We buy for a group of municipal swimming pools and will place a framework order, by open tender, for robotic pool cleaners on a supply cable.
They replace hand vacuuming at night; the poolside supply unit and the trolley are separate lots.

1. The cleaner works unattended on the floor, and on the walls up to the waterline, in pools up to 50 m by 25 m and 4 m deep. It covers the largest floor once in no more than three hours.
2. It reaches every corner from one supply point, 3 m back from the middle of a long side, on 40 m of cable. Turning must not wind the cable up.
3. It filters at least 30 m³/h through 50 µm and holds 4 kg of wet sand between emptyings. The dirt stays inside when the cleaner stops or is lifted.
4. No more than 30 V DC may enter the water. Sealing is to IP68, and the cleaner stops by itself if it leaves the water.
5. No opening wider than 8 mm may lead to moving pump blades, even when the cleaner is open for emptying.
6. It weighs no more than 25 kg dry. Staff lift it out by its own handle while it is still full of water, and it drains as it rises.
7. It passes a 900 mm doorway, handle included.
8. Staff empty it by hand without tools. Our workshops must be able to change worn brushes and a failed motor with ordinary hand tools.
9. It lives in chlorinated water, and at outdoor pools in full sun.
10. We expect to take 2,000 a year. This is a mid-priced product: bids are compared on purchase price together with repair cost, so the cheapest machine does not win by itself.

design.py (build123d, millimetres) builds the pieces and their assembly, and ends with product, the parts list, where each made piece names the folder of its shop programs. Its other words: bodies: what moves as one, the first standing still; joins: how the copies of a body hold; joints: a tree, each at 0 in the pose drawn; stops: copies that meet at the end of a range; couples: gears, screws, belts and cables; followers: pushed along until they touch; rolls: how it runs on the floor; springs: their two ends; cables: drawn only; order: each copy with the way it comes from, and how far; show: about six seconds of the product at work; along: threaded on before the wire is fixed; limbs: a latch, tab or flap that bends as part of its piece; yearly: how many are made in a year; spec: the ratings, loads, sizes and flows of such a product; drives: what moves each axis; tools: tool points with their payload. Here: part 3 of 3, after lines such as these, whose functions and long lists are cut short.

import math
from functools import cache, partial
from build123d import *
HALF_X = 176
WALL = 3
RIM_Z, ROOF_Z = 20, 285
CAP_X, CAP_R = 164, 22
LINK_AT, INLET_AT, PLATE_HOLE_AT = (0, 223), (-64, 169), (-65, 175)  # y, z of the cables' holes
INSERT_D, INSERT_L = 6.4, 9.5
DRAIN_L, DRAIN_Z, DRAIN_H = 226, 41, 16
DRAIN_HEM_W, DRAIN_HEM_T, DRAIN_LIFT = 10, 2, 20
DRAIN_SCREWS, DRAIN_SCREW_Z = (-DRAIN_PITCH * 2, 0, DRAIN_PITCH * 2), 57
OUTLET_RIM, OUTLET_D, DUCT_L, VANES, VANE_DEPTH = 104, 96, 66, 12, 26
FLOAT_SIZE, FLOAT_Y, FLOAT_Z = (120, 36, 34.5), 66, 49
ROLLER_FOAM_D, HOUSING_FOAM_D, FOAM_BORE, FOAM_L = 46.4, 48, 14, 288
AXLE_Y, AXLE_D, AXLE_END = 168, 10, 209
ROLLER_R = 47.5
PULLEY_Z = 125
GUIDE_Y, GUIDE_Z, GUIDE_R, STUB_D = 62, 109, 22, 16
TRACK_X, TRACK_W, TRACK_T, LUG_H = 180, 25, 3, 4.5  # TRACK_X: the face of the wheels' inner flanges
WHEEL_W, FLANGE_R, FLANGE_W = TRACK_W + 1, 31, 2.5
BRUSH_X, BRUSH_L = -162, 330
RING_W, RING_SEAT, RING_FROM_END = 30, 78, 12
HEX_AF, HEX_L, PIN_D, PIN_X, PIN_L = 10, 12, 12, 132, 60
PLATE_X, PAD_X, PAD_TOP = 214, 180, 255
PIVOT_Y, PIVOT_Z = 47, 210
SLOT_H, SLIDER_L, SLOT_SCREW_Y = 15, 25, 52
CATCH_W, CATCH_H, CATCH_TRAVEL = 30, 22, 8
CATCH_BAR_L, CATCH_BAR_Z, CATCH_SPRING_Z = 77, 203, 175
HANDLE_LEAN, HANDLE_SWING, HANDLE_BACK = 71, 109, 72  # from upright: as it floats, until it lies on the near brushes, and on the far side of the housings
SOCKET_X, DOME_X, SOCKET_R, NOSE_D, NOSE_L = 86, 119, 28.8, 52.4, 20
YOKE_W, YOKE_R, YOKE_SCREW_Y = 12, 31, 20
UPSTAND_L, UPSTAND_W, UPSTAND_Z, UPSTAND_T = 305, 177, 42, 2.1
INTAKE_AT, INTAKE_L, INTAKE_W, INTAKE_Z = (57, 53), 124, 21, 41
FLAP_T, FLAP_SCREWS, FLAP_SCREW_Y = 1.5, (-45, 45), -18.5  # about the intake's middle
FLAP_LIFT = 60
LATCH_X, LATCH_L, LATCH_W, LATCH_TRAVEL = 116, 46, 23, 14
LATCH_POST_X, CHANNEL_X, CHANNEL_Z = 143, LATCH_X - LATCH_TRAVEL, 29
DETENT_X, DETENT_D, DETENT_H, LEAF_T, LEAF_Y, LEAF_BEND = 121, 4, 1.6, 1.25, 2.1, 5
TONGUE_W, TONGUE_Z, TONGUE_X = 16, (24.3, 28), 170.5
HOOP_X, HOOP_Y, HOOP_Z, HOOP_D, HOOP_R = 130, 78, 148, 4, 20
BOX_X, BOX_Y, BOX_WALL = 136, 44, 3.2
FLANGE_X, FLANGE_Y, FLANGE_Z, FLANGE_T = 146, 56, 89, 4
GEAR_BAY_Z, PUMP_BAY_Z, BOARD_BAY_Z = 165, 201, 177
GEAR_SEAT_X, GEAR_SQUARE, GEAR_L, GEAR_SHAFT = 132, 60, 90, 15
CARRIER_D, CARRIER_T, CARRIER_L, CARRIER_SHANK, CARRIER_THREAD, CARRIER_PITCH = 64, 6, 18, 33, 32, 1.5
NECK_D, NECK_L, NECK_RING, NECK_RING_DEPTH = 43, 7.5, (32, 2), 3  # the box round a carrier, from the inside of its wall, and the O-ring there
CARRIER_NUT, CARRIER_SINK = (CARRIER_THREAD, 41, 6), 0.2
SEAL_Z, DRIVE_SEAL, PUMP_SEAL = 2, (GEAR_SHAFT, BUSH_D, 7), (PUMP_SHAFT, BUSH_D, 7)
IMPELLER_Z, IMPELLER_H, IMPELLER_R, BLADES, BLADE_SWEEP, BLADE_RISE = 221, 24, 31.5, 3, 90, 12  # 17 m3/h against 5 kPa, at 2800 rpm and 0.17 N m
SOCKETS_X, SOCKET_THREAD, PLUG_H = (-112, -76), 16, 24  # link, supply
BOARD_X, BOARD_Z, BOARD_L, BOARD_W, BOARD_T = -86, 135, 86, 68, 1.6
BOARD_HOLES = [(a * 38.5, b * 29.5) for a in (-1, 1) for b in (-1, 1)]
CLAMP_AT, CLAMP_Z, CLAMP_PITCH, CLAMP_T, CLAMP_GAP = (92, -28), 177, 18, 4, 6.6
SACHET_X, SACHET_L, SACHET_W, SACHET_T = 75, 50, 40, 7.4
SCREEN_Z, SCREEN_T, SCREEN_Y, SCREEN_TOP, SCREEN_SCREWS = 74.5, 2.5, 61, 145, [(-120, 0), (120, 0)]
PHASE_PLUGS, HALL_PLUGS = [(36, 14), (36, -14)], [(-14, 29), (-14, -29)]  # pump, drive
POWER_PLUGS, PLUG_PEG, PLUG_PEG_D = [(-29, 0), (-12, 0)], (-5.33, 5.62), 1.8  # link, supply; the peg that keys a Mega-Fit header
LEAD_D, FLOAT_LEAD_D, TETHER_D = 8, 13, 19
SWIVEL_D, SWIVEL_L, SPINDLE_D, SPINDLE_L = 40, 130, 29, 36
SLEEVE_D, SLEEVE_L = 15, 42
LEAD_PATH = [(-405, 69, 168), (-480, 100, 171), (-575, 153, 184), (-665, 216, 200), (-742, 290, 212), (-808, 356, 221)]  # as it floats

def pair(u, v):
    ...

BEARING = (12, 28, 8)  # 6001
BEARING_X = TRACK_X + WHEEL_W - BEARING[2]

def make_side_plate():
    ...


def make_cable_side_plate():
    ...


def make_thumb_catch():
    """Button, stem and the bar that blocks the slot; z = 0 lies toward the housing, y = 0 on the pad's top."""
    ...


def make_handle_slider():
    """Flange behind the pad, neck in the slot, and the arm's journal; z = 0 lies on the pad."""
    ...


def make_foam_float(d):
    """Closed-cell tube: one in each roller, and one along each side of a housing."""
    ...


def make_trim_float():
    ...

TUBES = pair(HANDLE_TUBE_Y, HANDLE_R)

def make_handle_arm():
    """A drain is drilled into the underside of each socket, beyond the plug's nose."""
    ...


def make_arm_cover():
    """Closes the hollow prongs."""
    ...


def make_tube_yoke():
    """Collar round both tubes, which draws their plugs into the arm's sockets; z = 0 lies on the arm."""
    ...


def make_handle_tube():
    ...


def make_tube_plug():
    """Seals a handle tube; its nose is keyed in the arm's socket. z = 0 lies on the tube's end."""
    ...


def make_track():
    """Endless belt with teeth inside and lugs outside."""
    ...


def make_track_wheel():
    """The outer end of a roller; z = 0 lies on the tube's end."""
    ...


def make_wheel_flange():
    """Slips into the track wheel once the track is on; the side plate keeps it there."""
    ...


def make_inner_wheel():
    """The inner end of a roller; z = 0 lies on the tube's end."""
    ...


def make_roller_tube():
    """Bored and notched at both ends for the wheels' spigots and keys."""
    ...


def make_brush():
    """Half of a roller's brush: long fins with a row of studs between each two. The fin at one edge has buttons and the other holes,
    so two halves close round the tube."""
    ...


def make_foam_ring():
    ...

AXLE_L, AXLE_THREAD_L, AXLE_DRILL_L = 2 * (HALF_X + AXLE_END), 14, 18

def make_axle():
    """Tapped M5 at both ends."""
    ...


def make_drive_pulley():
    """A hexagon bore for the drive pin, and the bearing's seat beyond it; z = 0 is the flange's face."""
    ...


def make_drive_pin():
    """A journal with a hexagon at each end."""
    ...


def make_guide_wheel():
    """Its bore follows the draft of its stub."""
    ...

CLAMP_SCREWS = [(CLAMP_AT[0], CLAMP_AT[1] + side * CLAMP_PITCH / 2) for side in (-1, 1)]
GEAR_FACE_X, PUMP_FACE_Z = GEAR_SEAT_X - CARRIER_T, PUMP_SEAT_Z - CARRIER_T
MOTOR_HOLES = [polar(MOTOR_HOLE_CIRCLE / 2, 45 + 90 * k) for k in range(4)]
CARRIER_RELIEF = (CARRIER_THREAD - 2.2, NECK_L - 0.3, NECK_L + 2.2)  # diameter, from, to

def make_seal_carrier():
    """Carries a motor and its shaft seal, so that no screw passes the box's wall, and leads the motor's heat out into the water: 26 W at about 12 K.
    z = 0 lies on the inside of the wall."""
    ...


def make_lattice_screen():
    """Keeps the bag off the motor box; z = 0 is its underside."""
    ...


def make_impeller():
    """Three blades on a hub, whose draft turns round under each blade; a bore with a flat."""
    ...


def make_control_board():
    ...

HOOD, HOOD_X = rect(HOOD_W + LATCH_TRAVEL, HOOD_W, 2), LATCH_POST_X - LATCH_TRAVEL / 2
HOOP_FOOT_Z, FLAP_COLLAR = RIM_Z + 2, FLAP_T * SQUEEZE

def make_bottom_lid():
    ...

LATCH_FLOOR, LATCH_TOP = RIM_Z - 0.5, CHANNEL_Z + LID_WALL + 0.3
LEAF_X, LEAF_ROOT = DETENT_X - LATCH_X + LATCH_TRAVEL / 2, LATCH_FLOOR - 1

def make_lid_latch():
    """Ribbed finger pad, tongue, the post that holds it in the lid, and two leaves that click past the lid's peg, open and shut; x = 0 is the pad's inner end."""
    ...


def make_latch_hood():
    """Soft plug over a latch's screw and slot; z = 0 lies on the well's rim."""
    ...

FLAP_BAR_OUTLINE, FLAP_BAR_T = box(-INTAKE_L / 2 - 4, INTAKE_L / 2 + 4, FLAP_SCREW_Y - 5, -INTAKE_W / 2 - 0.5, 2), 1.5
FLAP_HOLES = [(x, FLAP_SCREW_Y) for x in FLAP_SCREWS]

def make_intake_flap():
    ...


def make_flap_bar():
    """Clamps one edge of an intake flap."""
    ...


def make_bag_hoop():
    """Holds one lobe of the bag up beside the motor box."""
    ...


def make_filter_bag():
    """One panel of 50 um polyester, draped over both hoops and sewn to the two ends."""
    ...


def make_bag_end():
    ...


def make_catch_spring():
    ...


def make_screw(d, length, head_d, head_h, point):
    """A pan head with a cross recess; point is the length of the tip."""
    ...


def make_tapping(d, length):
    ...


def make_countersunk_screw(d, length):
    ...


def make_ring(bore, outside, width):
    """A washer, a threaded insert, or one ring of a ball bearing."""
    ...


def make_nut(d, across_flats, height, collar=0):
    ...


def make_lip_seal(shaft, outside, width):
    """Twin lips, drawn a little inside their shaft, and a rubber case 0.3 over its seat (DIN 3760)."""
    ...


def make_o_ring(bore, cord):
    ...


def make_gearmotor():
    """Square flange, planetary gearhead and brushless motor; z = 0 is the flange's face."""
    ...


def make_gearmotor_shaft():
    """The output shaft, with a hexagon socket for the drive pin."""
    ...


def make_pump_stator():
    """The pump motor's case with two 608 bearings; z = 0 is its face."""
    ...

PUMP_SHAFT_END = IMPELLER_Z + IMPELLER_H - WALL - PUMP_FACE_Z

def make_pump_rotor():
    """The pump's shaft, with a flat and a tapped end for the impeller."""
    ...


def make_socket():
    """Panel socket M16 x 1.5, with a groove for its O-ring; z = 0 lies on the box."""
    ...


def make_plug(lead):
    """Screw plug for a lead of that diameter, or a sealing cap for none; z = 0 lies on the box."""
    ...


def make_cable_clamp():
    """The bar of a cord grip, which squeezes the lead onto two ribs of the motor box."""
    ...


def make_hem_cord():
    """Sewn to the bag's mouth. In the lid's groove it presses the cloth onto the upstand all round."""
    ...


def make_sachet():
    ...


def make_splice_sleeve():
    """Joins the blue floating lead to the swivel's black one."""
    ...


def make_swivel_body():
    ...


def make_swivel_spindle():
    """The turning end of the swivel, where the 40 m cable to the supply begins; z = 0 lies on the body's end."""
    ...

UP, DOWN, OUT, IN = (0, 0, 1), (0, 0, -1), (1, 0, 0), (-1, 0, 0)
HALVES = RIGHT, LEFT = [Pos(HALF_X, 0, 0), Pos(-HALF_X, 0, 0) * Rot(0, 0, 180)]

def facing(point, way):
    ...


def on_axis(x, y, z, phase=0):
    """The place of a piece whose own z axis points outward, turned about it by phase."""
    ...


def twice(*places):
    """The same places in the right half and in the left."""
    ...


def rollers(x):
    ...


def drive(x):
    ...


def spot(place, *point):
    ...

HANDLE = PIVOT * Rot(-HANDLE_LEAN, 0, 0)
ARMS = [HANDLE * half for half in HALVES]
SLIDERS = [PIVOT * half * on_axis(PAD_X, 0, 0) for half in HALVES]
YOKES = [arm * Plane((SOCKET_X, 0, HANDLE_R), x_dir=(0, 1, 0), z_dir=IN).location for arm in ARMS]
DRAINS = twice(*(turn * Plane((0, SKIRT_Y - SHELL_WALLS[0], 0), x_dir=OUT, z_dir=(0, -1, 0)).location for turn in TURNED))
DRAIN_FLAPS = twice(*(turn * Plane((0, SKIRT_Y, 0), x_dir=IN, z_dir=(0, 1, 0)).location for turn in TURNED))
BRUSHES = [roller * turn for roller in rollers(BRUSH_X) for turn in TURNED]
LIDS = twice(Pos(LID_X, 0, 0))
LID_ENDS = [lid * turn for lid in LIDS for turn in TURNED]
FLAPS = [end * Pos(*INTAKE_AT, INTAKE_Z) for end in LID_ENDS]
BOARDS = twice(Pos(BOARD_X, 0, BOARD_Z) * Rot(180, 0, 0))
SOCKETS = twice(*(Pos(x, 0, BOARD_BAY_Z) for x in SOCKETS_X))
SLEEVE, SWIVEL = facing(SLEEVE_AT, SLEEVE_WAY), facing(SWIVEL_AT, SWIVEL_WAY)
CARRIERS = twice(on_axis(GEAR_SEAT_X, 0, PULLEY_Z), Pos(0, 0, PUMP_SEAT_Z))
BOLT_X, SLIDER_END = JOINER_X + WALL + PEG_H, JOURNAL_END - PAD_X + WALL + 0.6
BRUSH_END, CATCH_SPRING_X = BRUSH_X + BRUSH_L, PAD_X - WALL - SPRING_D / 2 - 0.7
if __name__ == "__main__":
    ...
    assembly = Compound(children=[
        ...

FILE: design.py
        *[place * make_gearmotor() for place in twice(on_axis(GEAR_FACE_X, 0, PULLEY_Z))],  # Gearmotor
        *[place * make_gearmotor_shaft() for place in drive(GEAR_FACE_X)],  # Gearmotor shaft
        *[place * make_pump_stator() for place in twice(Pos(0, 0, PUMP_FACE_Z))],  # Pump motor
        *[place * make_pump_rotor() for place in twice(Pos(0, 0, PUMP_FACE_Z))],  # Pump rotor
        *[place * make_seal_carrier() for place in CARRIERS],  # Seal carrier
        *[place * Pos(0, 0, NECK_L - NECK_RING_DEPTH + NECK_RING[1] / 2) * make_o_ring(*NECK_RING) for place in CARRIERS],  # Carrier O-ring
        *[place * Pos(0, 0, NECK_L) * make_nut(*CARRIER_NUT) for place in CARRIERS],  # Carrier nut
        *[place * Pos(*at, -CARRIER_SINK) * make_countersunk_screw(4, 12) for place in CARRIERS[::2] for at in MOTOR_HOLES],  # Gearmotor screw
        *[place * Pos(*at, -CARRIER_SINK) * make_countersunk_screw(4, 12) for place in CARRIERS[1::2] for at in MOTOR_HOLES],  # Pump screw
        *[place * Pos(0, 0, SEAL_Z) * make_lip_seal(*DRIVE_SEAL) for place in CARRIERS[::2]],  # Drive seal
        *[place * Pos(0, 0, SEAL_Z) * make_lip_seal(*PUMP_SEAL) for place in CARRIERS[1::2]],  # Pump seal
        *[place * make_impeller() for place in twice(Pos(0, 0, IMPELLER_Z))],  # Impeller
        *[place * make_screw(4, 10, 8, 3.1, 0.5) for place in twice(Pos(0, 0, IMPELLER_Z + IMPELLER_H))],  # Impeller screw
        *[place * make_control_board() for place in BOARDS],  # Control board
        *[place * Pos(x, y, BOARD_T) * make_tapping(2.9, 9.5) for place in BOARDS for x, y in BOARD_HOLES],  # Board screw
        *[place * make_socket() for place in SOCKETS],  # Socket
        *[place * Pos(0, 0, 0.6) * make_o_ring(18.5, 1.5) for place in SOCKETS],  # Socket O-ring
        *[place * Pos(0, 0, -BOX_WALL - 4) * make_nut(SOCKET_THREAD, 20, 4) for place in SOCKETS],  # Socket nut
        *[SOCKETS[k] * make_plug(LEAD_D) for k in (0, 2, 3)],  # Cable plug
        SOCKETS[1] * make_plug(0),  # Socket cap-1
        LEFT * Pos(*CLAMP_AT, CLAMP_Z) * Rot(0, 0, 90) * make_cable_clamp(),  # Cable clamp-1
        *[LEFT * Pos(*at, CLAMP_Z + CLAMP_T) * make_tapping(3.9, 16) for at in CLAMP_SCREWS],  # Clamp screw
        *[place * make_sachet() for place in twice(Pos(SACHET_X, 0, FLANGE_Z))],  # Drying sachet
        *[place * make_lattice_screen() for place in twice(Pos(0, 0, SCREEN_Z))],  # Lattice screen
        *[place * make_tapping(2.9, 9.5) for place in twice(*(facing((x, y, SCREEN_Z), DOWN) for x, y in SCREEN_SCREWS))],  # Screen screw
        *[facing((0, y, ROLLER_R), OUT) * make_axle() for y in (AXLE_Y, -AXLE_Y)],  # Axle
        *[place * make_roller_tube() for place in rollers(BRUSH_X)],  # Roller tube
        *[place * make_foam_float(ROLLER_FOAM_D) for place in rollers(BRUSH_X + BRUSH_L / 2)],  # Roller float
        *[place * make_brush() for place in BRUSHES],  # Brush
        *[place * Pos(0, 0, z) * make_foam_ring() for place in rollers(BRUSH_X) for z in (RING_FROM_END, BRUSH_L - RING_FROM_END - RING_W)],  # Foam ring
        *[place * make_inner_wheel() for place in rollers(BRUSH_X)],  # Inner wheel
        *[place * make_track_wheel() for place in rollers(BRUSH_END)],  # Track wheel
        *[place * make_wheel_flange() for place in rollers(TRACK_X + WHEEL_W)],  # Wheel flange
        *[place * make_drive_pin() for place in drive(PIN_X)],  # Drive pin
        *[place * make_drive_pulley() for place in drive(TRACK_X)],  # Drive pulley
        *[place * make_ring(17.6, BEARING[1], BEARING[2]) for place in drive(BEARING_X)],  # Bearing outer ring
        *[place * make_ring(BEARING[0], 17.1, BEARING[2]) for place in drive(BEARING_X)],  # Bearing inner ring
        *[place * make_guide_wheel() for place in twice(*(on_axis(TRACK_X, y, z) for y, z in pair(GUIDE_Y, GUIDE_Z)))],  # Guide wheel
        *[place * make_track() for place in twice(on_axis(TRACK_X + 0.5, 0, 0))],  # Track
        RIGHT * make_side_plate(),  # Side plate-1
        LEFT * make_cable_side_plate(),  # Cable side plate-1
        *[place * make_trim_float() for place in twice(*(on_axis(PLATE_X - WALL - FLOAT_SIZE[2], y, z) for y, z in pair(FLOAT_Y, FLOAT_Z)))],  # Trim float
        *[place * make_ring(5.3, 10, 1) for place in twice(*(on_axis(PLATE_X - 2, y, z) for y, z in pair(AXLE_Y, ROLLER_R)))],  # Axle washer
        *[place * make_screw(5, 16, 9.5, 3.7, 0.6) for place in twice(*(on_axis(PLATE_X - 1, y, z) for y, z in pair(AXLE_Y, ROLLER_R)))],  # Axle screw
        *[place * make_tapping(3.9, 16) for place in twice(*(on_axis(CAP_X + WALL, y, z) for y, z in pair(SLOT_SCREW_Y, PIVOT_Z)))],  # Plate screw
        *[place * make_thumb_catch() for place in twice(on_axis(CAP_X + 0.4, 0, PAD_TOP))],  # Thumb catch
        *[place * make_catch_spring() for place in twice(Pos(CATCH_SPRING_X, 0, CATCH_SPRING_Z))],  # Catch spring
        *[place * make_handle_slider() for place in SLIDERS],  # Handle slider
        *[place * Pos(0, 0, SLIDER_END) * make_ring(4.3, 12, 1) for place in SLIDERS],  # Pivot washer
        *[place * Pos(0, 0, SLIDER_END + 1) * make_tapping(3.9, 13) for place in SLIDERS],  # Pivot screw
        *[arm * make_handle_arm() for arm in ARMS],  # Handle arm
        *[arm * make_arm_cover() for arm in ARMS],  # Arm cover
        *[place * make_tube_yoke() for place in YOKES],  # Tube yoke
        *[place * Pos(y, 0, WALL) * make_tapping(3.9, 16) for place in YOKES for y in (-YOKE_SCREW_Y, YOKE_SCREW_Y)],  # Yoke screw
        *[HANDLE * on_axis(0, y, z) * make_handle_tube() for y, z in TUBES],  # Handle tube
        *[arm * on_axis(SOCKET_X, y, z) * make_tube_plug() for arm in ARMS for y, z in TUBES],  # Tube plug
        *[lid * make_bottom_lid() for lid in LIDS],  # Bottom lid
        *[end * Pos(LATCH_X, 0, 0) * make_lid_latch() for end in LID_ENDS],  # Lid latch
        *[end * Pos(LATCH_POST_X, 0, LATCH_TOP) * make_ring(4.3, 12, 1) for end in LID_ENDS],  # Latch washer
        *[end * Pos(LATCH_POST_X, 0, LATCH_TOP + 1) * make_tapping(3.9, 13) for end in LID_ENDS],  # Latch screw
        *[end * Pos(HOOD_X, 0, UPSTAND_Z) * make_latch_hood() for end in LID_ENDS],  # Latch hood
        *[place * make_intake_flap() for place in FLAPS],  # Intake flap
        *[place * Pos(0, 0, FLAP_COLLAR) * make_flap_bar() for place in FLAPS],  # Flap bar
        *[place * Pos(x, y, FLAP_COLLAR + FLAP_BAR_T) * make_tapping(2.9, 13) for place in FLAPS for x, y in FLAP_HOLES],  # Flap screw
        *[end * Pos(0, HOOP_Y, HOOP_FOOT_Z) * make_bag_hoop() for end in LID_ENDS],  # Bag hoop
        *[lid * make_filter_bag() for lid in LIDS],  # Filter bag
        *[end * on_axis(UPSTAND_L / 2, 0, 0) * make_bag_end() for end in LID_ENDS],  # Bag end
        *[lid * make_hem_cord() for lid in LIDS],  # Hem cord
        SLEEVE * make_splice_sleeve(),  # Splice sleeve-1
        SWIVEL * make_swivel_body(),  # Swivel body-1
        SWIVEL * Pos(0, 0, SWIVEL_L) * make_swivel_spindle(),  # Swivel spindle-1
    ])


# ---------------------------------------------------------------- product

def n(piece, *numbers):
    return [f"{piece}-{k}" for k in numbers]


def share(piece, each, k):
    """The copies of a piece that belong to the k-th of several like groups."""
    return n(piece, *range(each * (k - 1) + 1, each * k + 1))


def made(name, material, finish, **more):
    return {name: {"folder": name.lower().replace(" ", "_"), "material": material, "finish": finish, **more}}


def stainless(name, size):
    return {name: {"bought": size, "material": "stainless steel 316", "finish": "stainless steel"}}


def bought(name, title, material, finish, grams, **more):
    return {name: {"bought": title, "material": material, "finish": finish, "grams": grams, **more}}


def thread(male, d, pitch, start, end, x=0, y=0):
    return {"male": male, "d": d, "pitch": pitch, "from": [x, y, start], "to": [x, y, end]}


YELLOW, BLACK, WHITE, GREY = "#f2b705 plastic", "#17191c plastic", "#eef0f2 plastic", "#a9aeb4 plastic"
ACETAL, NYLON, FILLED_PP, STEEL = "acetal (POM)", "PA6-GF30", "PP-GF30", "stainless steel 316"
GEARMOTOR = "brushless gear motor 27 V 25 W, 50:1, 50 rpm, 3 N m, with Hall sensors"
PUMP_MOTOR = "brushless motor 27 V 60 W, 2800 rpm, with Hall sensors"
SEALED_BEARING = "ball bearing 6001-2RS, 12 x 28 x 8, sealed both sides, waterproof grease"
SWIVEL_UNIT = "cable swivel with slip ring, 3 x 15 A, IP68, for a 19 mm cable with 6 mm2 cores"
SIDES = {1: "right", 2: "left"}
ROLLER_NAMES = {1: "front right roller", 2: "rear right roller", 3: "rear left roller", 4: "front left roller"}
PLATES = {1: "Side plate-1", 2: "Cable side plate-1"}
FOUR = (1, 2, 3, 4)


def side_of(k):
    return (k + 1) // 2


def outward(k):
    return [3 - 2 * k, 0, 0]


def inward(k):
    return [2 * k - 3, 0, 0]


def put(copies, way, travel, **more):
    return {"put": [copies] if isinstance(copies, str) else copies, "from": list(way), "travel": travel, **more}


def joiner_steps(k):
    """The washers come up through the housing's opening; the bolts and a straight driver pass the outer cap's holes, which then get their grommets."""
    washers = [{"put": [copy], "path": [[20 * outward(k)[0], 0, 0], [0, 0, -200]]} for copy in share("Joiner washer", 4, k)]
    grommets = n("Blind grommet", 1, 2) if k == 1 else ["Lead grommet-1", "Blind grommet-3"]
    return [*washers, put(share("Joiner bolt", 4, k), outward(k), 400), put(grommets, outward(k), 10)]


def group(name, first, *steps):
    return {"group": name, "steps": [{"put": [first]}, *steps]}


def way_of(place, *direction):
    return [round(v, 4) for v in (place * Pos(*direction)).position - place.position]


def housing_steps(k):
    drains = [step for j in (2 * k - 1, 2 * k) for step in (
        put(f"Drain strip-{j}", way_of(DRAINS[j - 1], *UP), 20), put(f"Drain flap-{j}", way_of(DRAIN_FLAPS[j - 1], *UP), 20),
        put(share("Drain washer", 3, j), way_of(DRAIN_FLAPS[j - 1], *UP), 10), put(share("Drain screw", 3, j), way_of(DRAIN_FLAPS[j - 1], *UP), 20))]
    return group(f"{SIDES[k]} housing", f"Housing shell-{k}", *drains, put(f"Inner cap-{k}", inward(k), 20), put(share("Housing float", 2, k), outward(k), FOAM_L),
                 put(f"Outer cap-{k}", outward(k), 20), put(f"Grommet-{k}", inward(k), 10), put(f"Outlet grille-{k}", UP, 85))


def motor_steps(k):
    plugs = ["Cable plug-1", "Socket cap-1"] if k == 1 else n("Cable plug", 2, 3)
    clamp = [] if k == 1 else [put("Cable clamp-1", UP, 15), put(n("Clamp screw", 1, 2), UP, 20)]
    nuts = [put(nut, way, 20) for nut, way in zip(share("Cover nut", 2, k), (inward(k), outward(k)))]
    drive_end, pump_end, out = 2 * k - 1, 2 * k, outward(k)
    return group(f"{SIDES[k]} motor unit", f"Motor box-{k}",
                 put(share("Socket O-ring", 2, k), UP, 10), put(share("Socket", 2, k), UP, 20), put(share("Socket nut", 2, k), DOWN, 95),
                 group(f"{SIDES[k]} gearmotor", f"Seal carrier-{drive_end}", put(f"Drive seal-{k}", out, 20),
                       put([f"Gearmotor-{k}", f"Gearmotor shaft-{k}"], inward(k), 25), put(share("Gearmotor screw", 4, k), out, 35)),
                 {"put": [f"@{SIDES[k]} gearmotor"], "path": [[22 * inward(k)[0], 0, 0], [0, 0, -80]]},
                 put(f"Carrier O-ring-{drive_end}", out, 20), put(f"Carrier nut-{drive_end}", out, 20),
                 group(f"{SIDES[k]} pump motor", f"Seal carrier-{pump_end}", put(f"Pump seal-{k}", UP, 20),
                       put([f"Pump motor-{k}", f"Pump rotor-{k}"], DOWN, 55), put(share("Pump screw", 4, k), UP, 60)),
                 put(f"@{SIDES[k]} pump motor", DOWN, 160), put(f"Carrier O-ring-{pump_end}", UP, 45), put(f"Carrier nut-{pump_end}", UP, 45),
                 put(f"Control board-{k}", DOWN, 60), put(share("Board screw", 4, k), DOWN, 70),
                 group(f"{SIDES[k]} cover", f"Motor cover-{k}", put(f"Box gasket-{k}", UP, 10), put(f"Drying sachet-{k}", UP, 10)),
                 put(f"@{SIDES[k]} cover", DOWN, 15), put(share("Cover screw", 12, k), DOWN, 25), *nuts, put(share("Cover bolt", 2, k), DOWN, 20),
                 put(f"Impeller-{k}", UP, 30), put(f"Impeller screw-{k}", UP, 15), put(plugs, UP, 20), *clamp,
                 put(f"Lattice screen-{k}", DOWN, 80), put(share("Screen screw", 2, k), DOWN, 15))


def roller_steps(k):
    side = side_of(k)
    return group(ROLLER_NAMES[k], f"Roller tube-{k}", *[put(f"Brush-{j}", way_of(BRUSHES[j - 1], *OUT), 35) for j in (2 * k - 1, 2 * k)],
                 put(f"Foam ring-{2 * k - 1}", inward(side), 45), put(f"Foam ring-{2 * k}", outward(side), 45),
                 put(f"Inner wheel-{k}", inward(side), 25), put(f"Roller float-{k}", outward(side), BRUSH_L),
                 put(f"Track wheel-{k}", outward(side), 25))


def side_steps(k):
    out = outward(k)
    return [group(f"{SIDES[k]} pulley", f"Drive pulley-{k}", put([f"Bearing outer ring-{k}", f"Bearing inner ring-{k}"], out, 12)),
            put(f"@{SIDES[k]} pulley", out, 40), put(share("Guide wheel", 2, k), out, 40), put(f"Track-{k}", out, 40), put(share("Wheel flange", 2, k), out, 15),
            group(f"{SIDES[k]} side plate", PLATES[k], put(share("Trim float", 2, k), inward(k), 50), {"put": [f"Handle slider-{k}"], "path": [[0, -PIVOT_Y, 0], [40 * inward(k)[0], 0, 0]]},
                  put(f"Catch spring-{k}", inward(k), 20), put(f"Thumb catch-{k}", inward(k), 20)),
            put(f"@{SIDES[k]} side plate", out, 60), put(share("Axle washer", 2, k), out, 10), put(share("Axle screw", 2, k), out, 25),
            put(f"Plate screw-{3 * k - 2}", out, 35),
            put(f"Plate screw-{k + 1}", out, 35, aside={f"Handle slider-{k}": [0, -SLIDER_L, 0], f"Thumb catch-{k}": [0, 0, -CATCH_TRAVEL]})]


def lid_steps(k):
    latches = [step for j in (2 * k - 1, 2 * k) for step in (
        put(f"Lid latch-{j}", DOWN, 20), put(f"Latch washer-{j}", UP, 15), put(f"Latch screw-{j}", UP, 25), put(f"Latch hood-{j}", UP, 10))]
    bag = group(f"{SIDES[k]} bag", f"Filter bag-{k}", put(f"Bag end-{2 * k - 1}", outward(k), 10), put(f"Bag end-{2 * k}", inward(k), 10), put(f"Hem cord-{k}", DOWN, 10))
    return group(f"{SIDES[k]} lid", f"Bottom lid-{k}", *latches, put(share("Intake flap", 2, k), UP, 10), put(share("Flap bar", 2, k), UP, 10),
                 put(share("Flap screw", 4, k), UP, 20), put(share("Bag hoop", 2, k), UP, 25), bag, put(f"@{SIDES[k]} bag", UP, 130))


def latches_back(k):
    return {f"{piece}-{j}": way_of(LID_ENDS[j - 1], -LATCH_TRAVEL, 0, 0) for piece in ("Lid latch", "Latch washer", "Latch screw") for j in (2 * k - 1, 2 * k)}


def working(travel, pumps, flaps):
    """Both halves at work: the drives' and the impellers' angles, and how far the water lifts the flaps."""
    return {**{f"{side} drive": travel for side in SIDES.values()}, **{f"{side} impeller": pumps for side in SIDES.values()}, **{f"intake flap {k}": flaps for k in FOUR}}


def hinge(name, at, axis, on="frame", **more):
    return {"name": name, "type": "hinge", "on": on, "moves": name, "at": at, "axis": list(axis), **more}


def slide(name, at, axis, travel, on="frame", **more):
    return {"name": name, "type": "slide", "on": on, "moves": name, "at": at, "axis": list(axis), "range": [0, travel], **more}


def cable(d, finish, place, *points):
    """Points (x, y, z) or ((x, y, z), direction), in the coordinates of a place."""
    return {"d": d, "finish": finish, "through": [["frame", spot(place, *p[0]), way_of(place, *p[1])] if len(p) == 2 else ["frame", spot(place, *p)] for p in points]}


def motor_leads(half):
    (pump_x, pump_y), (drive_x, drive_y) = [(BOARD_X + x, -y) for x, y in PHASE_PLUGS]
    (pump_hall_x, pump_hall_y), (drive_hall_x, drive_hall_y) = [(BOARD_X + x, -y) for x, y in HALL_PLUGS]
    parts, tail, rear, edge = BOARD_Z - BOARD_T, BOARD_BAY_Z - 11, GEAR_FACE_X - GEAR_L, BOARD_W / 2 + 3.5
    plug = lambda x, y, height=11: (((x, y, parts - height), UP), ((x, y, parts), UP))
    return [cable(3.5, "red rubber", half, ((-30, pump_y, 104), IN), *plug(pump_x, pump_y)),
            cable(2.5, "white rubber", half, ((-25, -21.5, 110), IN), ((pump_hall_x + 12, pump_hall_y, 110), IN), *plug(pump_hall_x, pump_hall_y)),
            cable(3.5, "red rubber", half, ((rear, 20, 117), (-0.8, 0.6, 0)), ((0, 36.5, 106), IN), *plug(drive_x, drive_y)),
            cable(2.5, "white rubber", half, ((rear, 17, 108), (-0.8, 0.6, 0)), ((0, 36.5, 100), IN), ((drive_hall_x + 12, drive_hall_y, 110), IN), *plug(drive_hall_x, drive_hall_y)),
            # the sockets' leads pass the board's edge, and are plugged in from below once it is screwed in
            *[cable(5, "black rubber", half, ((x, 0, tail), DOWN), ((x, -edge / 2, tail - 17), (0, -1, 0)), ((x, -edge, tail - 34), DOWN),
                    ((x, -edge, parts - 19), DOWN), *plug(BOARD_X + plug_x, 0, 19)) for x, (plug_x, _) in zip(SOCKETS_X, POWER_PLUGS)]]


PLUG_Z = BOARD_BAY_Z + PLUG_H
CLAMP_EYE = (*CLAMP_AT, CLAMP_Z - CLAMP_GAP / 2)
DRAIN_ROOT = DRAIN_SCREW_Z - DRAIN_HEM_W / 2 - 0.5
LEAVES = [(k, f"latch {k} leaf {j}", side) for k in FOUR for j, side in ((1, -1), (2, 1))]
JACKET_END = (CAP_X - WALL - 3, *INLET_AT)
# The link cable's slack in a housing, from the grommet to the plug: 280 mm, where the opening lies 205 below
LINK_LOOP = [((20 - HALF_X, *LINK_AT), OUT), ((-127, 29, 223), (0, 1, 0)), ((-127, 58, 221), (0, 1, 0)), ((-95, 90, 220), OUT), ((-63, 58, 224), (0, -1, 0)),
             ((-86, 14, 230), (-0.85, -0.5, 0)), ((SOCKETS_X[0], 0, PLUG_Z), DOWN), ((SOCKETS_X[0], 0, PLUG_Z - 4), DOWN)]
LINK = [*((spot(LEFT, *at), way_of(LEFT, *(-v for v in way))) for at, way in LINK_LOOP[::-1]), *((spot(RIGHT, *at), way) for at, way in LINK_LOOP)]

product = {
    "name": "Twin-body tracked pool cleaner",
    "yearly": 2000,
    "pieces": {
        **made("Centre joiner", NYLON, BLACK), **made("Latch keeper", NYLON, BLACK),
        **made("Housing shell", "ASA", YELLOW), **made("Inner cap", "ASA", YELLOW), **made("Outer cap", "ASA", YELLOW),
        **made("Side plate", "ASA", YELLOW), **made("Cable side plate", "ASA", YELLOW), **made("Outlet grille", "ASA", BLACK),
        **made("Drain strip", "PP", GREY), **made("Drain flap", "TPE", GREY),
        **made("Motor box", FILLED_PP, BLACK), **made("Motor cover", FILLED_PP, BLACK), **made("Box gasket", "rubber NBR", "black rubber"),
        **made("Seal carrier", "aluminium 6061-T6", "aluminium", threads=[thread(True, CARRIER_THREAD, CARRIER_PITCH, CARRIER_L, CARRIER_RELIEF[2])]),
        **made("Impeller", NYLON, "#efe3b8 plastic"), **made("Control board", "FR4", "green"), **made("Lattice screen", "PP", GREY),
        **made("Axle", STEEL, "stainless steel", threads=[thread(False, 5, 0.8, s * AXLE_L / 2, s * (AXLE_L / 2 - AXLE_THREAD_L)) for s in (-1, 1)]),
        **made("Roller tube", "PVC", GREY), **made("Brush", "TPE", GREY),
        **made("Foam ring", "foam", "white foam"),  # open-cell PVA
        **made("Trim float", "foam", "white foam"), **made("Housing float", "foam", "white foam"),
        **made("Roller float", "foam", "white foam", folder="foam_float"),  # all three floats are closed-cell and take up no water
        **made("Inner wheel", ACETAL, WHITE), **made("Track wheel", ACETAL, WHITE), **made("Wheel flange", ACETAL, WHITE),
        **made("Drive pin", STEEL, "stainless steel"), **made("Drive bushing", ACETAL, WHITE), **made("Drive pulley", ACETAL, WHITE),
        **made("Guide wheel", ACETAL, WHITE), **made("Track", "TPU", "#c3c8ce rubber"),
        **made("Thumb catch", ACETAL, BLACK), **made("Handle slider", ACETAL, BLACK),

        **made("Catch spring", "stainless steel 304", "stainless steel"),
        **made("Handle arm", NYLON, BLACK), **made("Arm cover", NYLON, BLACK), **made("Tube yoke", NYLON, BLACK),
        **made("Handle tube", "PVC", BLACK), **made("Tube plug", "PVC", BLACK),
        **made("Bottom lid", "ASA", WHITE), **made("Lid latch", ACETAL, "#f5d90a plastic"), **made("Intake flap", "silicone", "#c9ced6 rubber"),
        **made("Flap bar", STEEL, "stainless steel"), **made("Bag hoop", STEEL, "stainless steel", flexible=True), **made("Latch hood", "TPE", GREY),
        **made("Filter bag", "fabric", "white fabric"), **made("Bag end", "fabric", "white fabric"),
        **{name: entry for names, size in (
            (("Keeper screw", "Pivot screw", "Latch screw"), "TAPPING 3.9x13"),
            (("Mounting screw", "Clamp screw", "Plate screw", "Yoke screw"), "TAPPING 3.9x16"), (("Cover screw",), "TAPPING 3.9x19"),
            (("Drain screw", "Flap screw"), "TAPPING 2.9x13"), (("Board screw", "Screen screw"), "TAPPING 2.9x9.5"),
            (("Joiner bolt",), "ISO4762 M5x12 with locking patch"), (("Cover bolt",), "ISO4762 M4x16"), (("Cover nut",), "ISO10511 M4"),
            (("Gearmotor screw", "Pump screw"), "ISO10642 M4x12 with locking patch"), (("Impeller screw",), "ISO7045 M4x10 with locking patch"),
            (("Axle screw",), "ISO7045 M5x16 with locking patch"), (("Axle washer",), "ISO7089 M5"), (("Drain washer",), "large washer ISO 7093, 3.2 x 9 x 0.8"),
            (("Joiner washer",), "large washer ISO 7093, 5.3 x 15 x 1.2"), (("Pivot washer", "Latch washer"), "large washer ISO 7093, 4.3 x 12 x 1"),
        ) for piece in names for name, entry in stainless(piece, size).items()},
        **bought("Bearing outer ring", SEALED_BEARING, STEEL, "stainless steel", 15), **bought("Bearing inner ring", SEALED_BEARING, STEEL, "stainless steel", 7),
        **bought("Joiner insert", "knurled heat-set insert M5 x 9.5", STEEL, "stainless steel", 1, threads=[thread(False, 5, 0.8, INSERT_L, 0)]),
        "Socket O-ring": {"bought": "ORING 18.5x1.5", "material": "rubber EPDM"}, "Carrier O-ring": {"bought": "ORING 32x2", "material": "rubber EPDM"},
        **bought("Carrier nut", "lock nut M32 x 1.5, anodised", "aluminium 6061-T6", "aluminium", 11, threads=[thread(False, CARRIER_THREAD, CARRIER_PITCH, 0, CARRIER_NUT[2])]),
        **bought("Gearmotor", GEARMOTOR, "aluminium 6061-T6", "aluminium", 1400, threads=[thread(False, 4, 0.7, 0, -8, *at) for at in MOTOR_HOLES]),
        **bought("Gearmotor shaft", GEARMOTOR, STEEL, "stainless steel", 45),
        **bought("Pump motor", PUMP_MOTOR, "aluminium 6061-T6", "dark grey paint", 1500, threads=[thread(False, 4, 0.7, 0, -8, *at) for at in MOTOR_HOLES]),
        **bought("Pump rotor", PUMP_MOTOR, STEEL, "stainless steel", 52, threads=[thread(False, 4, 0.7, PUMP_SHAFT_END, PUMP_SHAFT_END - 10)]),
        **bought("Drive seal", "twin-lip shaft seal 15 x 24 x 7, stainless spring", "rubber NBR", "black rubber", 4),
        **bought("Pump seal", "twin-lip shaft seal 8 x 24 x 7, stainless spring", "rubber NBR", "black rubber", 3),
        **bought("Socket", "keyed panel socket M16, 3 poles, 15 A, IP68", NYLON, BLACK, 12, threads=[thread(True, SOCKET_THREAD, 1.5, 0, -11), thread(True, 18, 1.5, 3, 13)]),
        **bought("Socket nut", "lock nut M16 x 1.5", NYLON, BLACK, 2, threads=[thread(False, SOCKET_THREAD, 1.5, 0, 4)]),
        **bought("Cable plug", "keyed cable plug, 3 poles, 15 A, IP68", NYLON, WHITE, 14, threads=[thread(False, 18, 1.5, 3, 13)]),
        **bought("Socket cap", "sealing cap for a panel socket, IP68", NYLON, BLACK, 5, threads=[thread(False, 18, 1.5, 3, 13)]),
        **bought("Grommet", "split grommet 26 x 8", "rubber EPDM", "black rubber", 4),
        **bought("Blind grommet", "blind grommet 26", "rubber EPDM", "black rubber", 4),
        **bought("Lead grommet", "split grommet 26 x 13", "rubber EPDM", "black rubber", 3),
        **bought("Cable clamp", "cord grip bar for 8 mm cable, holes 18 apart", NYLON, "#f5d90a plastic", 1),
        **bought("Hem cord", "soft piping cord 5 mm with sewing flap", "rubber EPDM", "white rubber", 22),
        **bought("Drying sachet", "silica gel sachet 10 g", "fabric", "#d9b98a fabric", 11),
        **bought("Splice sleeve", "cold-shrink splice sleeve 15 x 42", "rubber EPDM", "black rubber", 4),
        **bought("Swivel body", SWIVEL_UNIT, ACETAL, WHITE, 110), **bought("Swivel spindle", SWIVEL_UNIT, ACETAL, WHITE, 45),
    },
    "bodies": {
        "frame": ["Centre joiner-1"],
        **{f"{side} drive": [f"{piece}-{k}" for piece in ("Drive pulley", "Drive pin", "Gearmotor shaft", "Bearing outer ring")] for k, side in SIDES.items()},
        **{f"{side} impeller": [f"{piece}-{k}" for piece in ("Pump rotor", "Impeller", "Impeller screw")] for k, side in SIDES.items()},
        **{name: [f"{piece}-{k}" for piece in ("Roller tube", "Roller float", "Inner wheel", "Track wheel", "Wheel flange")] + share("Brush", 2, k) + share("Foam ring", 2, k)
           for k, name in ROLLER_NAMES.items()},
        **{f"guide wheel {k}": [f"Guide wheel-{k}"] for k in FOUR},
        **{f"{side} catch": [f"Thumb catch-{k}"] for k, side in SIDES.items()},
        "sliders": [*n("Handle slider", 1, 2), *n("Pivot washer", 1, 2), *n("Pivot screw", 1, 2)],
        "handle": [copy for piece in ("Handle arm", "Arm cover", "Tube yoke", "Handle tube") for copy in n(piece, 1, 2)] + n("Tube plug", *FOUR) + n("Yoke screw", *FOUR),
        **{f"{side} lid": [f"Bottom lid-{k}", f"Filter bag-{k}", f"Hem cord-{k}", *share("Flap screw", 4, k), *(copy for piece in ("Intake flap", "Flap bar", "Bag hoop", "Bag end", "Latch hood") for copy in share(piece, 2, k))]
           for k, side in SIDES.items()},
        **{f"latch {k}": [f"Lid latch-{k}", f"Latch washer-{k}", f"Latch screw-{k}"] for k in FOUR},
        "swivel": ["Swivel spindle-1"],
    },
    "joins": [
        *[join for k in SIDES for join in (
            [f"Inner cap-{k}", f"Housing shell-{k}", "weld"], [f"Outer cap-{k}", f"Housing shell-{k}", "weld"], [f"Outlet grille-{k}", f"Housing shell-{k}", "snap"],
            [f"Drive seal-{k}", f"Seal carrier-{2 * k - 1}", "press"], [f"Pump seal-{k}", f"Seal carrier-{2 * k}", "press"],
            [f"Bearing outer ring-{k}", f"Drive pulley-{k}", "press"], [f"Grommet-{k}", f"Inner cap-{k}", "snap"], [f"Arm cover-{k}", f"Handle arm-{k}", "weld"],
            [f"Hem cord-{k}", f"Filter bag-{k}", "sew"], [f"Hem cord-{k}", f"Bottom lid-{k}", "press"])],
        *[[f"Blind grommet-{j}", f"Outer cap-{side_of(j)}", "snap"] for j in (1, 2, 3)], ["Lead grommet-1", "Outer cap-2", "snap"],
        *[[insert, "Centre joiner-1", "press"] for k in SIDES for insert in share("Joiner insert", 4, k)],
        *[join for k in FOUR for join in (
            [f"Brush-{2 * k}", f"Brush-{2 * k - 1}", "snap"], [f"Roller float-{k}", f"Roller tube-{k}", "press"],
            *[[brush, f"Roller tube-{k}", "clamp"] for brush in share("Brush", 2, k)],  # the buttons draw the halves tight
            *[[ring, brush, "clamp"] for ring in share("Foam ring", 2, k) for brush in share("Brush", 2, k)],  # each ring is stretched over both halves
            [f"Housing float-{k}", f"Inner cap-{side_of(k)}", "press"], [f"Housing float-{k}", f"Outer cap-{side_of(k)}", "press"],
            [f"Bag hoop-{k}", f"Bottom lid-{side_of(k)}", "clamp"],  # the hoop's legs are sprung against the walls of their sockets
            [f"Bag end-{k}", f"Filter bag-{side_of(k)}", "sew"], [f"Bag end-{k}", f"Hem cord-{side_of(k)}", "sew"], [f"Latch hood-{k}", f"Bottom lid-{side_of(k)}", "press"],
            [f"Tube plug-{k}", f"Handle tube-{1 if k in (1, 4) else 2}", "glue"])],
    ],
    "joints": [
        *[hinge(f"{side} drive", spot(HALVES[k - 1], TRACK_X, 0, PULLEY_Z), IN) for k, side in SIDES.items()],
        *[hinge(f"{side} impeller", spot(HALVES[k - 1], 0, 0, IMPELLER_Z), UP) for k, side in SIDES.items()],
        *[hinge(name, spot(rollers(BRUSH_X)[k - 1], 0, 0, BRUSH_L / 2), IN) for k, name in ROLLER_NAMES.items()],
        *[hinge(f"guide wheel {k}", spot(HALVES[side_of(k) - 1], TRACK_X + WHEEL_W / 2, *pair(GUIDE_Y, GUIDE_Z)[(k - 1) % 2]), IN) for k in FOUR],
        *[slide(f"{side} catch", spot(HALVES[k - 1], PAD_X - 8, 0, PAD_TOP - 10), DOWN, CATCH_TRAVEL) for k, side in SIDES.items()],
        slide("sliders", [0, PIVOT_Y, PIVOT_Z], (0, -1, 0), 2 * PIVOT_Y, after={"handle": HANDLE_LEAN, **{f"{side} catch": CATCH_TRAVEL for side in SIDES.values()}},
              holds_by=["Thumb catch-1", "Handle slider-1"]),
        hinge("handle", [0, PIVOT_Y, PIVOT_Z], OUT, "sliders", range=[HANDLE_LEAN - HANDLE_SWING, HANDLE_LEAN + HANDLE_BACK], holds_by="posed"),  # it floats, and falls to its stop on land
        *[slide(f"{side} lid", spot(LIDS[k - 1], 0, 0, RIM_Z), DOWN, HOOP_Z, comes_out=True, lifted=True, holds_by=[f"Lid latch-{2 * k - 1}", f"Outer cap-{k}"],
                after={f"latch {j}": LATCH_TRAVEL for j in (2 * k - 1, 2 * k)}) for k, side in SIDES.items()],
        *[slide(f"latch {k}", spot(LID_ENDS[k - 1], LATCH_POST_X, 0, TONGUE_Z[0]), way_of(LID_ENDS[k - 1], *IN), LATCH_TRAVEL, f"{SIDES[side_of(k)]} lid",
                holds_by=[f"Lid latch-{k}", f"Bottom lid-{side_of(k)}"]) for k in FOUR],
        hinge("swivel", spot(SWIVEL, 0, 0, SWIVEL_L), way_of(SWIVEL, *UP)),
    ],
    "stops": [
        {"joint": "handle", "at": HANDLE_LEAN - HANDLE_SWING, "between": ["Tube yoke-1", "Brush-1"]},
        {"joint": "handle", "at": HANDLE_LEAN + HANDLE_BACK, "between": ["Handle arm-1", "Outer cap-1"]},
        *[{"joint": "sliders", "at": at, "between": ["Handle slider-1", "Side plate-1"]} for at in (0, 2 * PIVOT_Y)],
        *[{"joint": f"{side} catch", "at": at, "between": [f"Thumb catch-{k}", PLATES[k]]} for k, side in SIDES.items() for at in (0, CATCH_TRAVEL)],
        *[{"joint": f"latch {k}", "at": at, "between": [f"Lid latch-{k}", f"Bottom lid-{side_of(k)}"]} for k in FOUR for at in (0, LATCH_TRAVEL)],
    ],
    "couples": [
        *[{"follows": name, "drive": f"{SIDES[side_of(k)]} drive", "between": [f"Track wheel-{k}", f"Drive pulley-{side_of(k)}"], "belt": f"Track-{side_of(k)}"} for k, name in ROLLER_NAMES.items()],
        *[{"follows": f"guide wheel {k}", "drive": f"{SIDES[side_of(k)]} drive", "between": [f"Guide wheel-{k}", f"Drive pulley-{side_of(k)}"], "belt": f"Track-{side_of(k)}", "crossed": True} for k in FOUR],
    ],
    "drives": [
        *[{"joint": f"{side} drive", "by": [f"Gearmotor-{k}", f"Gearmotor shaft-{k}"], "rated": 3, "peak": 6, "speed": 50 * 6} for k, side in SIDES.items()],
        *[{"joint": f"{side} impeller", "by": [f"Pump motor-{k}", f"Pump rotor-{k}"], "rated": 0.2, "peak": 0.3, "speed": 2800 * 6} for k, side in SIDES.items()],
    ],
    "rolls": {"along": [0, 1, 0], "wheels": [[name, *share("Brush", 2, k)] for k, name in ROLLER_NAMES.items()], "driven_by": ROLLER_NAMES[1]},
    "limbs": [
        *[{"name": f"intake flap {k}", "of": f"Intake flap-{k}", "box": [[-INTAKE_L, -INTAKE_W / 2 + 1, -1], [INTAKE_L, INTAKE_W, FLAP_T + 1]],
           "at": spot(FLAPS[k - 1], 0, -INTAKE_W / 2 + 1, FLAP_T / 2), "axis": way_of(FLAPS[k - 1], *OUT), "range": [0, FLAP_LIFT]} for k in FOUR],
        *[{"name": f"drain flap {k}", "of": f"Drain flap-{k}", "box": [[-DRAIN_L, 0, -1], [DRAIN_L, DRAIN_ROOT, 4]],
           "at": spot(DRAIN_FLAPS[k - 1], 0, DRAIN_ROOT, FLAP_T / 2), "axis": way_of(DRAIN_FLAPS[k - 1], *IN), "range": [0, DRAIN_LIFT]} for k in FOUR],
        *[{"name": name, "of": f"Lid latch-{k}", "box": [[LEAF_X - LATCH_TRAVEL / 2, side * LEAF_Y - LEAF_T, LEAF_ROOT + 0.1], [LEAF_X + LATCH_TRAVEL / 2, side * LEAF_Y + LEAF_T, CHANNEL_Z]],
           "at": spot(LID_ENDS[k - 1], LATCH_X + LEAF_X, side * LEAF_Y, LEAF_ROOT + 0.1), "axis": way_of(LID_ENDS[k - 1], -side, 0, 0), "range": [0, LEAF_BEND]} for k, name, side in LEAVES],
    ],
    "followers": [{"joint": name, "between": [f"Lid latch-{k}", f"Bottom lid-{side_of(k)}"], "toward": -1} for k, name, _ in LEAVES],
    "springs": [{"copy": f"Catch spring-{k}", "from": ["frame", spot(HALVES[k - 1], CATCH_SPRING_X, 0, CATCH_SPRING_Z)],
                 "to": [f"{side} catch", spot(HALVES[k - 1], CATCH_SPRING_X, 0, CATCH_BAR_Z)]} for k, side in SIDES.items()],
    # The poolside supply gives 28.9 V DC, 8 A (13 A for seconds), and its button cuts it. Its 40 m floating cable, 2 x 6 mm2 and a data core, drops 1.9 V (3 V at the peak),
    # which leaves 27 V: swivel, black lead, blue lead, the left box's supply socket, J1. J2 of the left board passes it through the link cable to J2 of the right board.
    # Leads, plugs and swivel bear 15 A, J1 and J2 23 A; all four motors at their peak take 12.8 A. On each board an 8 A fuse feeds the 27 V rail, and U1 the 3.3 V, 0.1 A rail.
    # Pump motor, 2.8 A (4 A peak): bridge U4, J3, red lead. Gearmotor, 1.2 A (2.4 A peak): bridge U5, J4, red lead. Their Hall sensors, 3.3 V: J5 and J6, white leads.
    # The data core swings the whole rail (U6), far more than the 1.5 V by which the return core lifts the robot's ground. The gyroscope U3 and the thermometer U7 are on the board.
    # Out of the water the pumps' current falls, and the controller stops all motors.
    # The cables are plugged in and clamped below the openings: the link cable has its loops for that, and the blue lead slides in through its grommet.
    "cables": [
        cable(LEAD_D, "black rubber", Pos(), (spot(SWIVEL, 0, 0, 5), way_of(SWIVEL, *DOWN)), (spot(SLEEVE, 0, 0, SLEEVE_L - 4), way_of(SLEEVE, *DOWN))),
        cable(FLOAT_LEAD_D, "#1668e0 rubber", Pos(), (spot(SLEEVE, 0, 0, 4), way_of(SLEEVE, *DOWN)), *LEAD_PATH[::-1], (spot(LEFT, PAD_X, *INLET_AT), OUT), (spot(LEFT, *JACKET_END), OUT)),
        cable(LEAD_D, "#1668e0 rubber", LEFT, (JACKET_END, IN), (CLAMP_EYE, IN), ((25, -60, 213), (-0.9, -0.15, 0.4)), ((-45, -48, 243), (-0.7, 0.7, 0)), ((SOCKETS_X[1], 0, PLUG_Z - 4), DOWN)),
        cable(LEAD_D, "black rubber", Pos(), *LINK),
        *motor_leads(RIGHT), *motor_leads(LEFT),
    ],
    "order": [
        {"put": ["Centre joiner-1"]}, *[put(share("Joiner insert", 4, k), outward(k), 15) for k in SIDES], put("Latch keeper-1", DOWN, 20), put(n("Keeper screw", 1, 2), DOWN, 25),
        *[step for k in SIDES for step in (housing_steps(k), put(f"@{SIDES[k]} housing", outward(k), 30), *joiner_steps(k))],
        *[step for k in SIDES for step in (motor_steps(k), put(f"@{SIDES[k]} motor unit", DOWN, 240), put(f"Drive bushing-{k}", outward(k), 40), put(f"Drive pin-{k}", outward(k), 80),
                                           put(share("Mounting screw", 4, k), DOWN, 95))],
        put(n("Axle", 1, 2), OUT, 400),
        *[step for k, name in ROLLER_NAMES.items() for step in (roller_steps(k), put(f"@{name}", outward(side_of(k)), 390))],
        *side_steps(1), *side_steps(2),
        *[group(f"{side} arm", f"Handle arm-{k}", put(f"Arm cover-{k}", inward(k), 40)) for k, side in SIDES.items()],
        group("tubes", "Tube yoke-1", put(n("Handle tube", 1, 2), IN, 30), put("Tube yoke-2", IN, 30), put(n("Tube plug", 1, 2), OUT, 25), put(n("Tube plug", 3, 4), IN, 25)),
        put("@right arm", OUT, 30), put("@tubes", IN, 30), put("@left arm", IN, 30), put(n("Yoke screw", 1, 2), IN, 30), put(n("Yoke screw", 3, 4), OUT, 30),
        *[step for k in SIDES for step in (put(f"Pivot washer-{k}", outward(k), 25), put(f"Pivot screw-{k}", outward(k), 35))],
        *[step for k in SIDES for step in (lid_steps(k), put(f"@{SIDES[k]} lid", DOWN, 160, aside=latches_back(k)))],
        put("Splice sleeve-1", way_of(SLEEVE, *UP), 50), put(["Swivel body-1", "Swivel spindle-1"], way_of(SWIVEL, *UP), 50),
    ],
    "show": [
        {"move": {**working(0, 1080, FLAP_LIFT), "handle": HANDLE_LEAN}, "seconds": 1.2},
        {"move": working(540, 3240, FLAP_LIFT), "seconds": 2, "steady": True},
        {"move": {**working(0, 5400, FLAP_LIFT), "swivel": 180}, "seconds": 2, "steady": True},
        {"move": {**working(0, 5760, 0), "handle": 0}, "seconds": 1},
    ],
    "tools": [{"on": f"Bottom lid-{k}", "at": spot(LIDS[k - 1], 0, 0, RIM_Z), "payload_kg": 2} for k in SIDES],  # wet sand in each bag, on the floor, an estimate
    "spec": {
        "grams": 20000, "volts": 27, "watts": 220, "ip": 68,
        "flows": [{"of": "water", "in": spot(LID_ENDS[k - 1], *INTAKE_AT, RIM_Z + 5), "out": spot(HALVES[side_of(k) - 1], OUTLET_D / 3, 0, ROOF_Z - 5),
                   "open": {f"intake flap {k}": FLAP_LIFT}} for k in (1, 3)],
        "loads": [*[{"on": tube, "newtons": 200, "way": way_of(HANDLE, *UP)} for tube in n("Handle tube", 1, 2)],  # lifted out of the pool full of water
                  *[{"joint": f"{side} drive", "newton_metres": 6} for side in SIDES.values()]],
    },
}
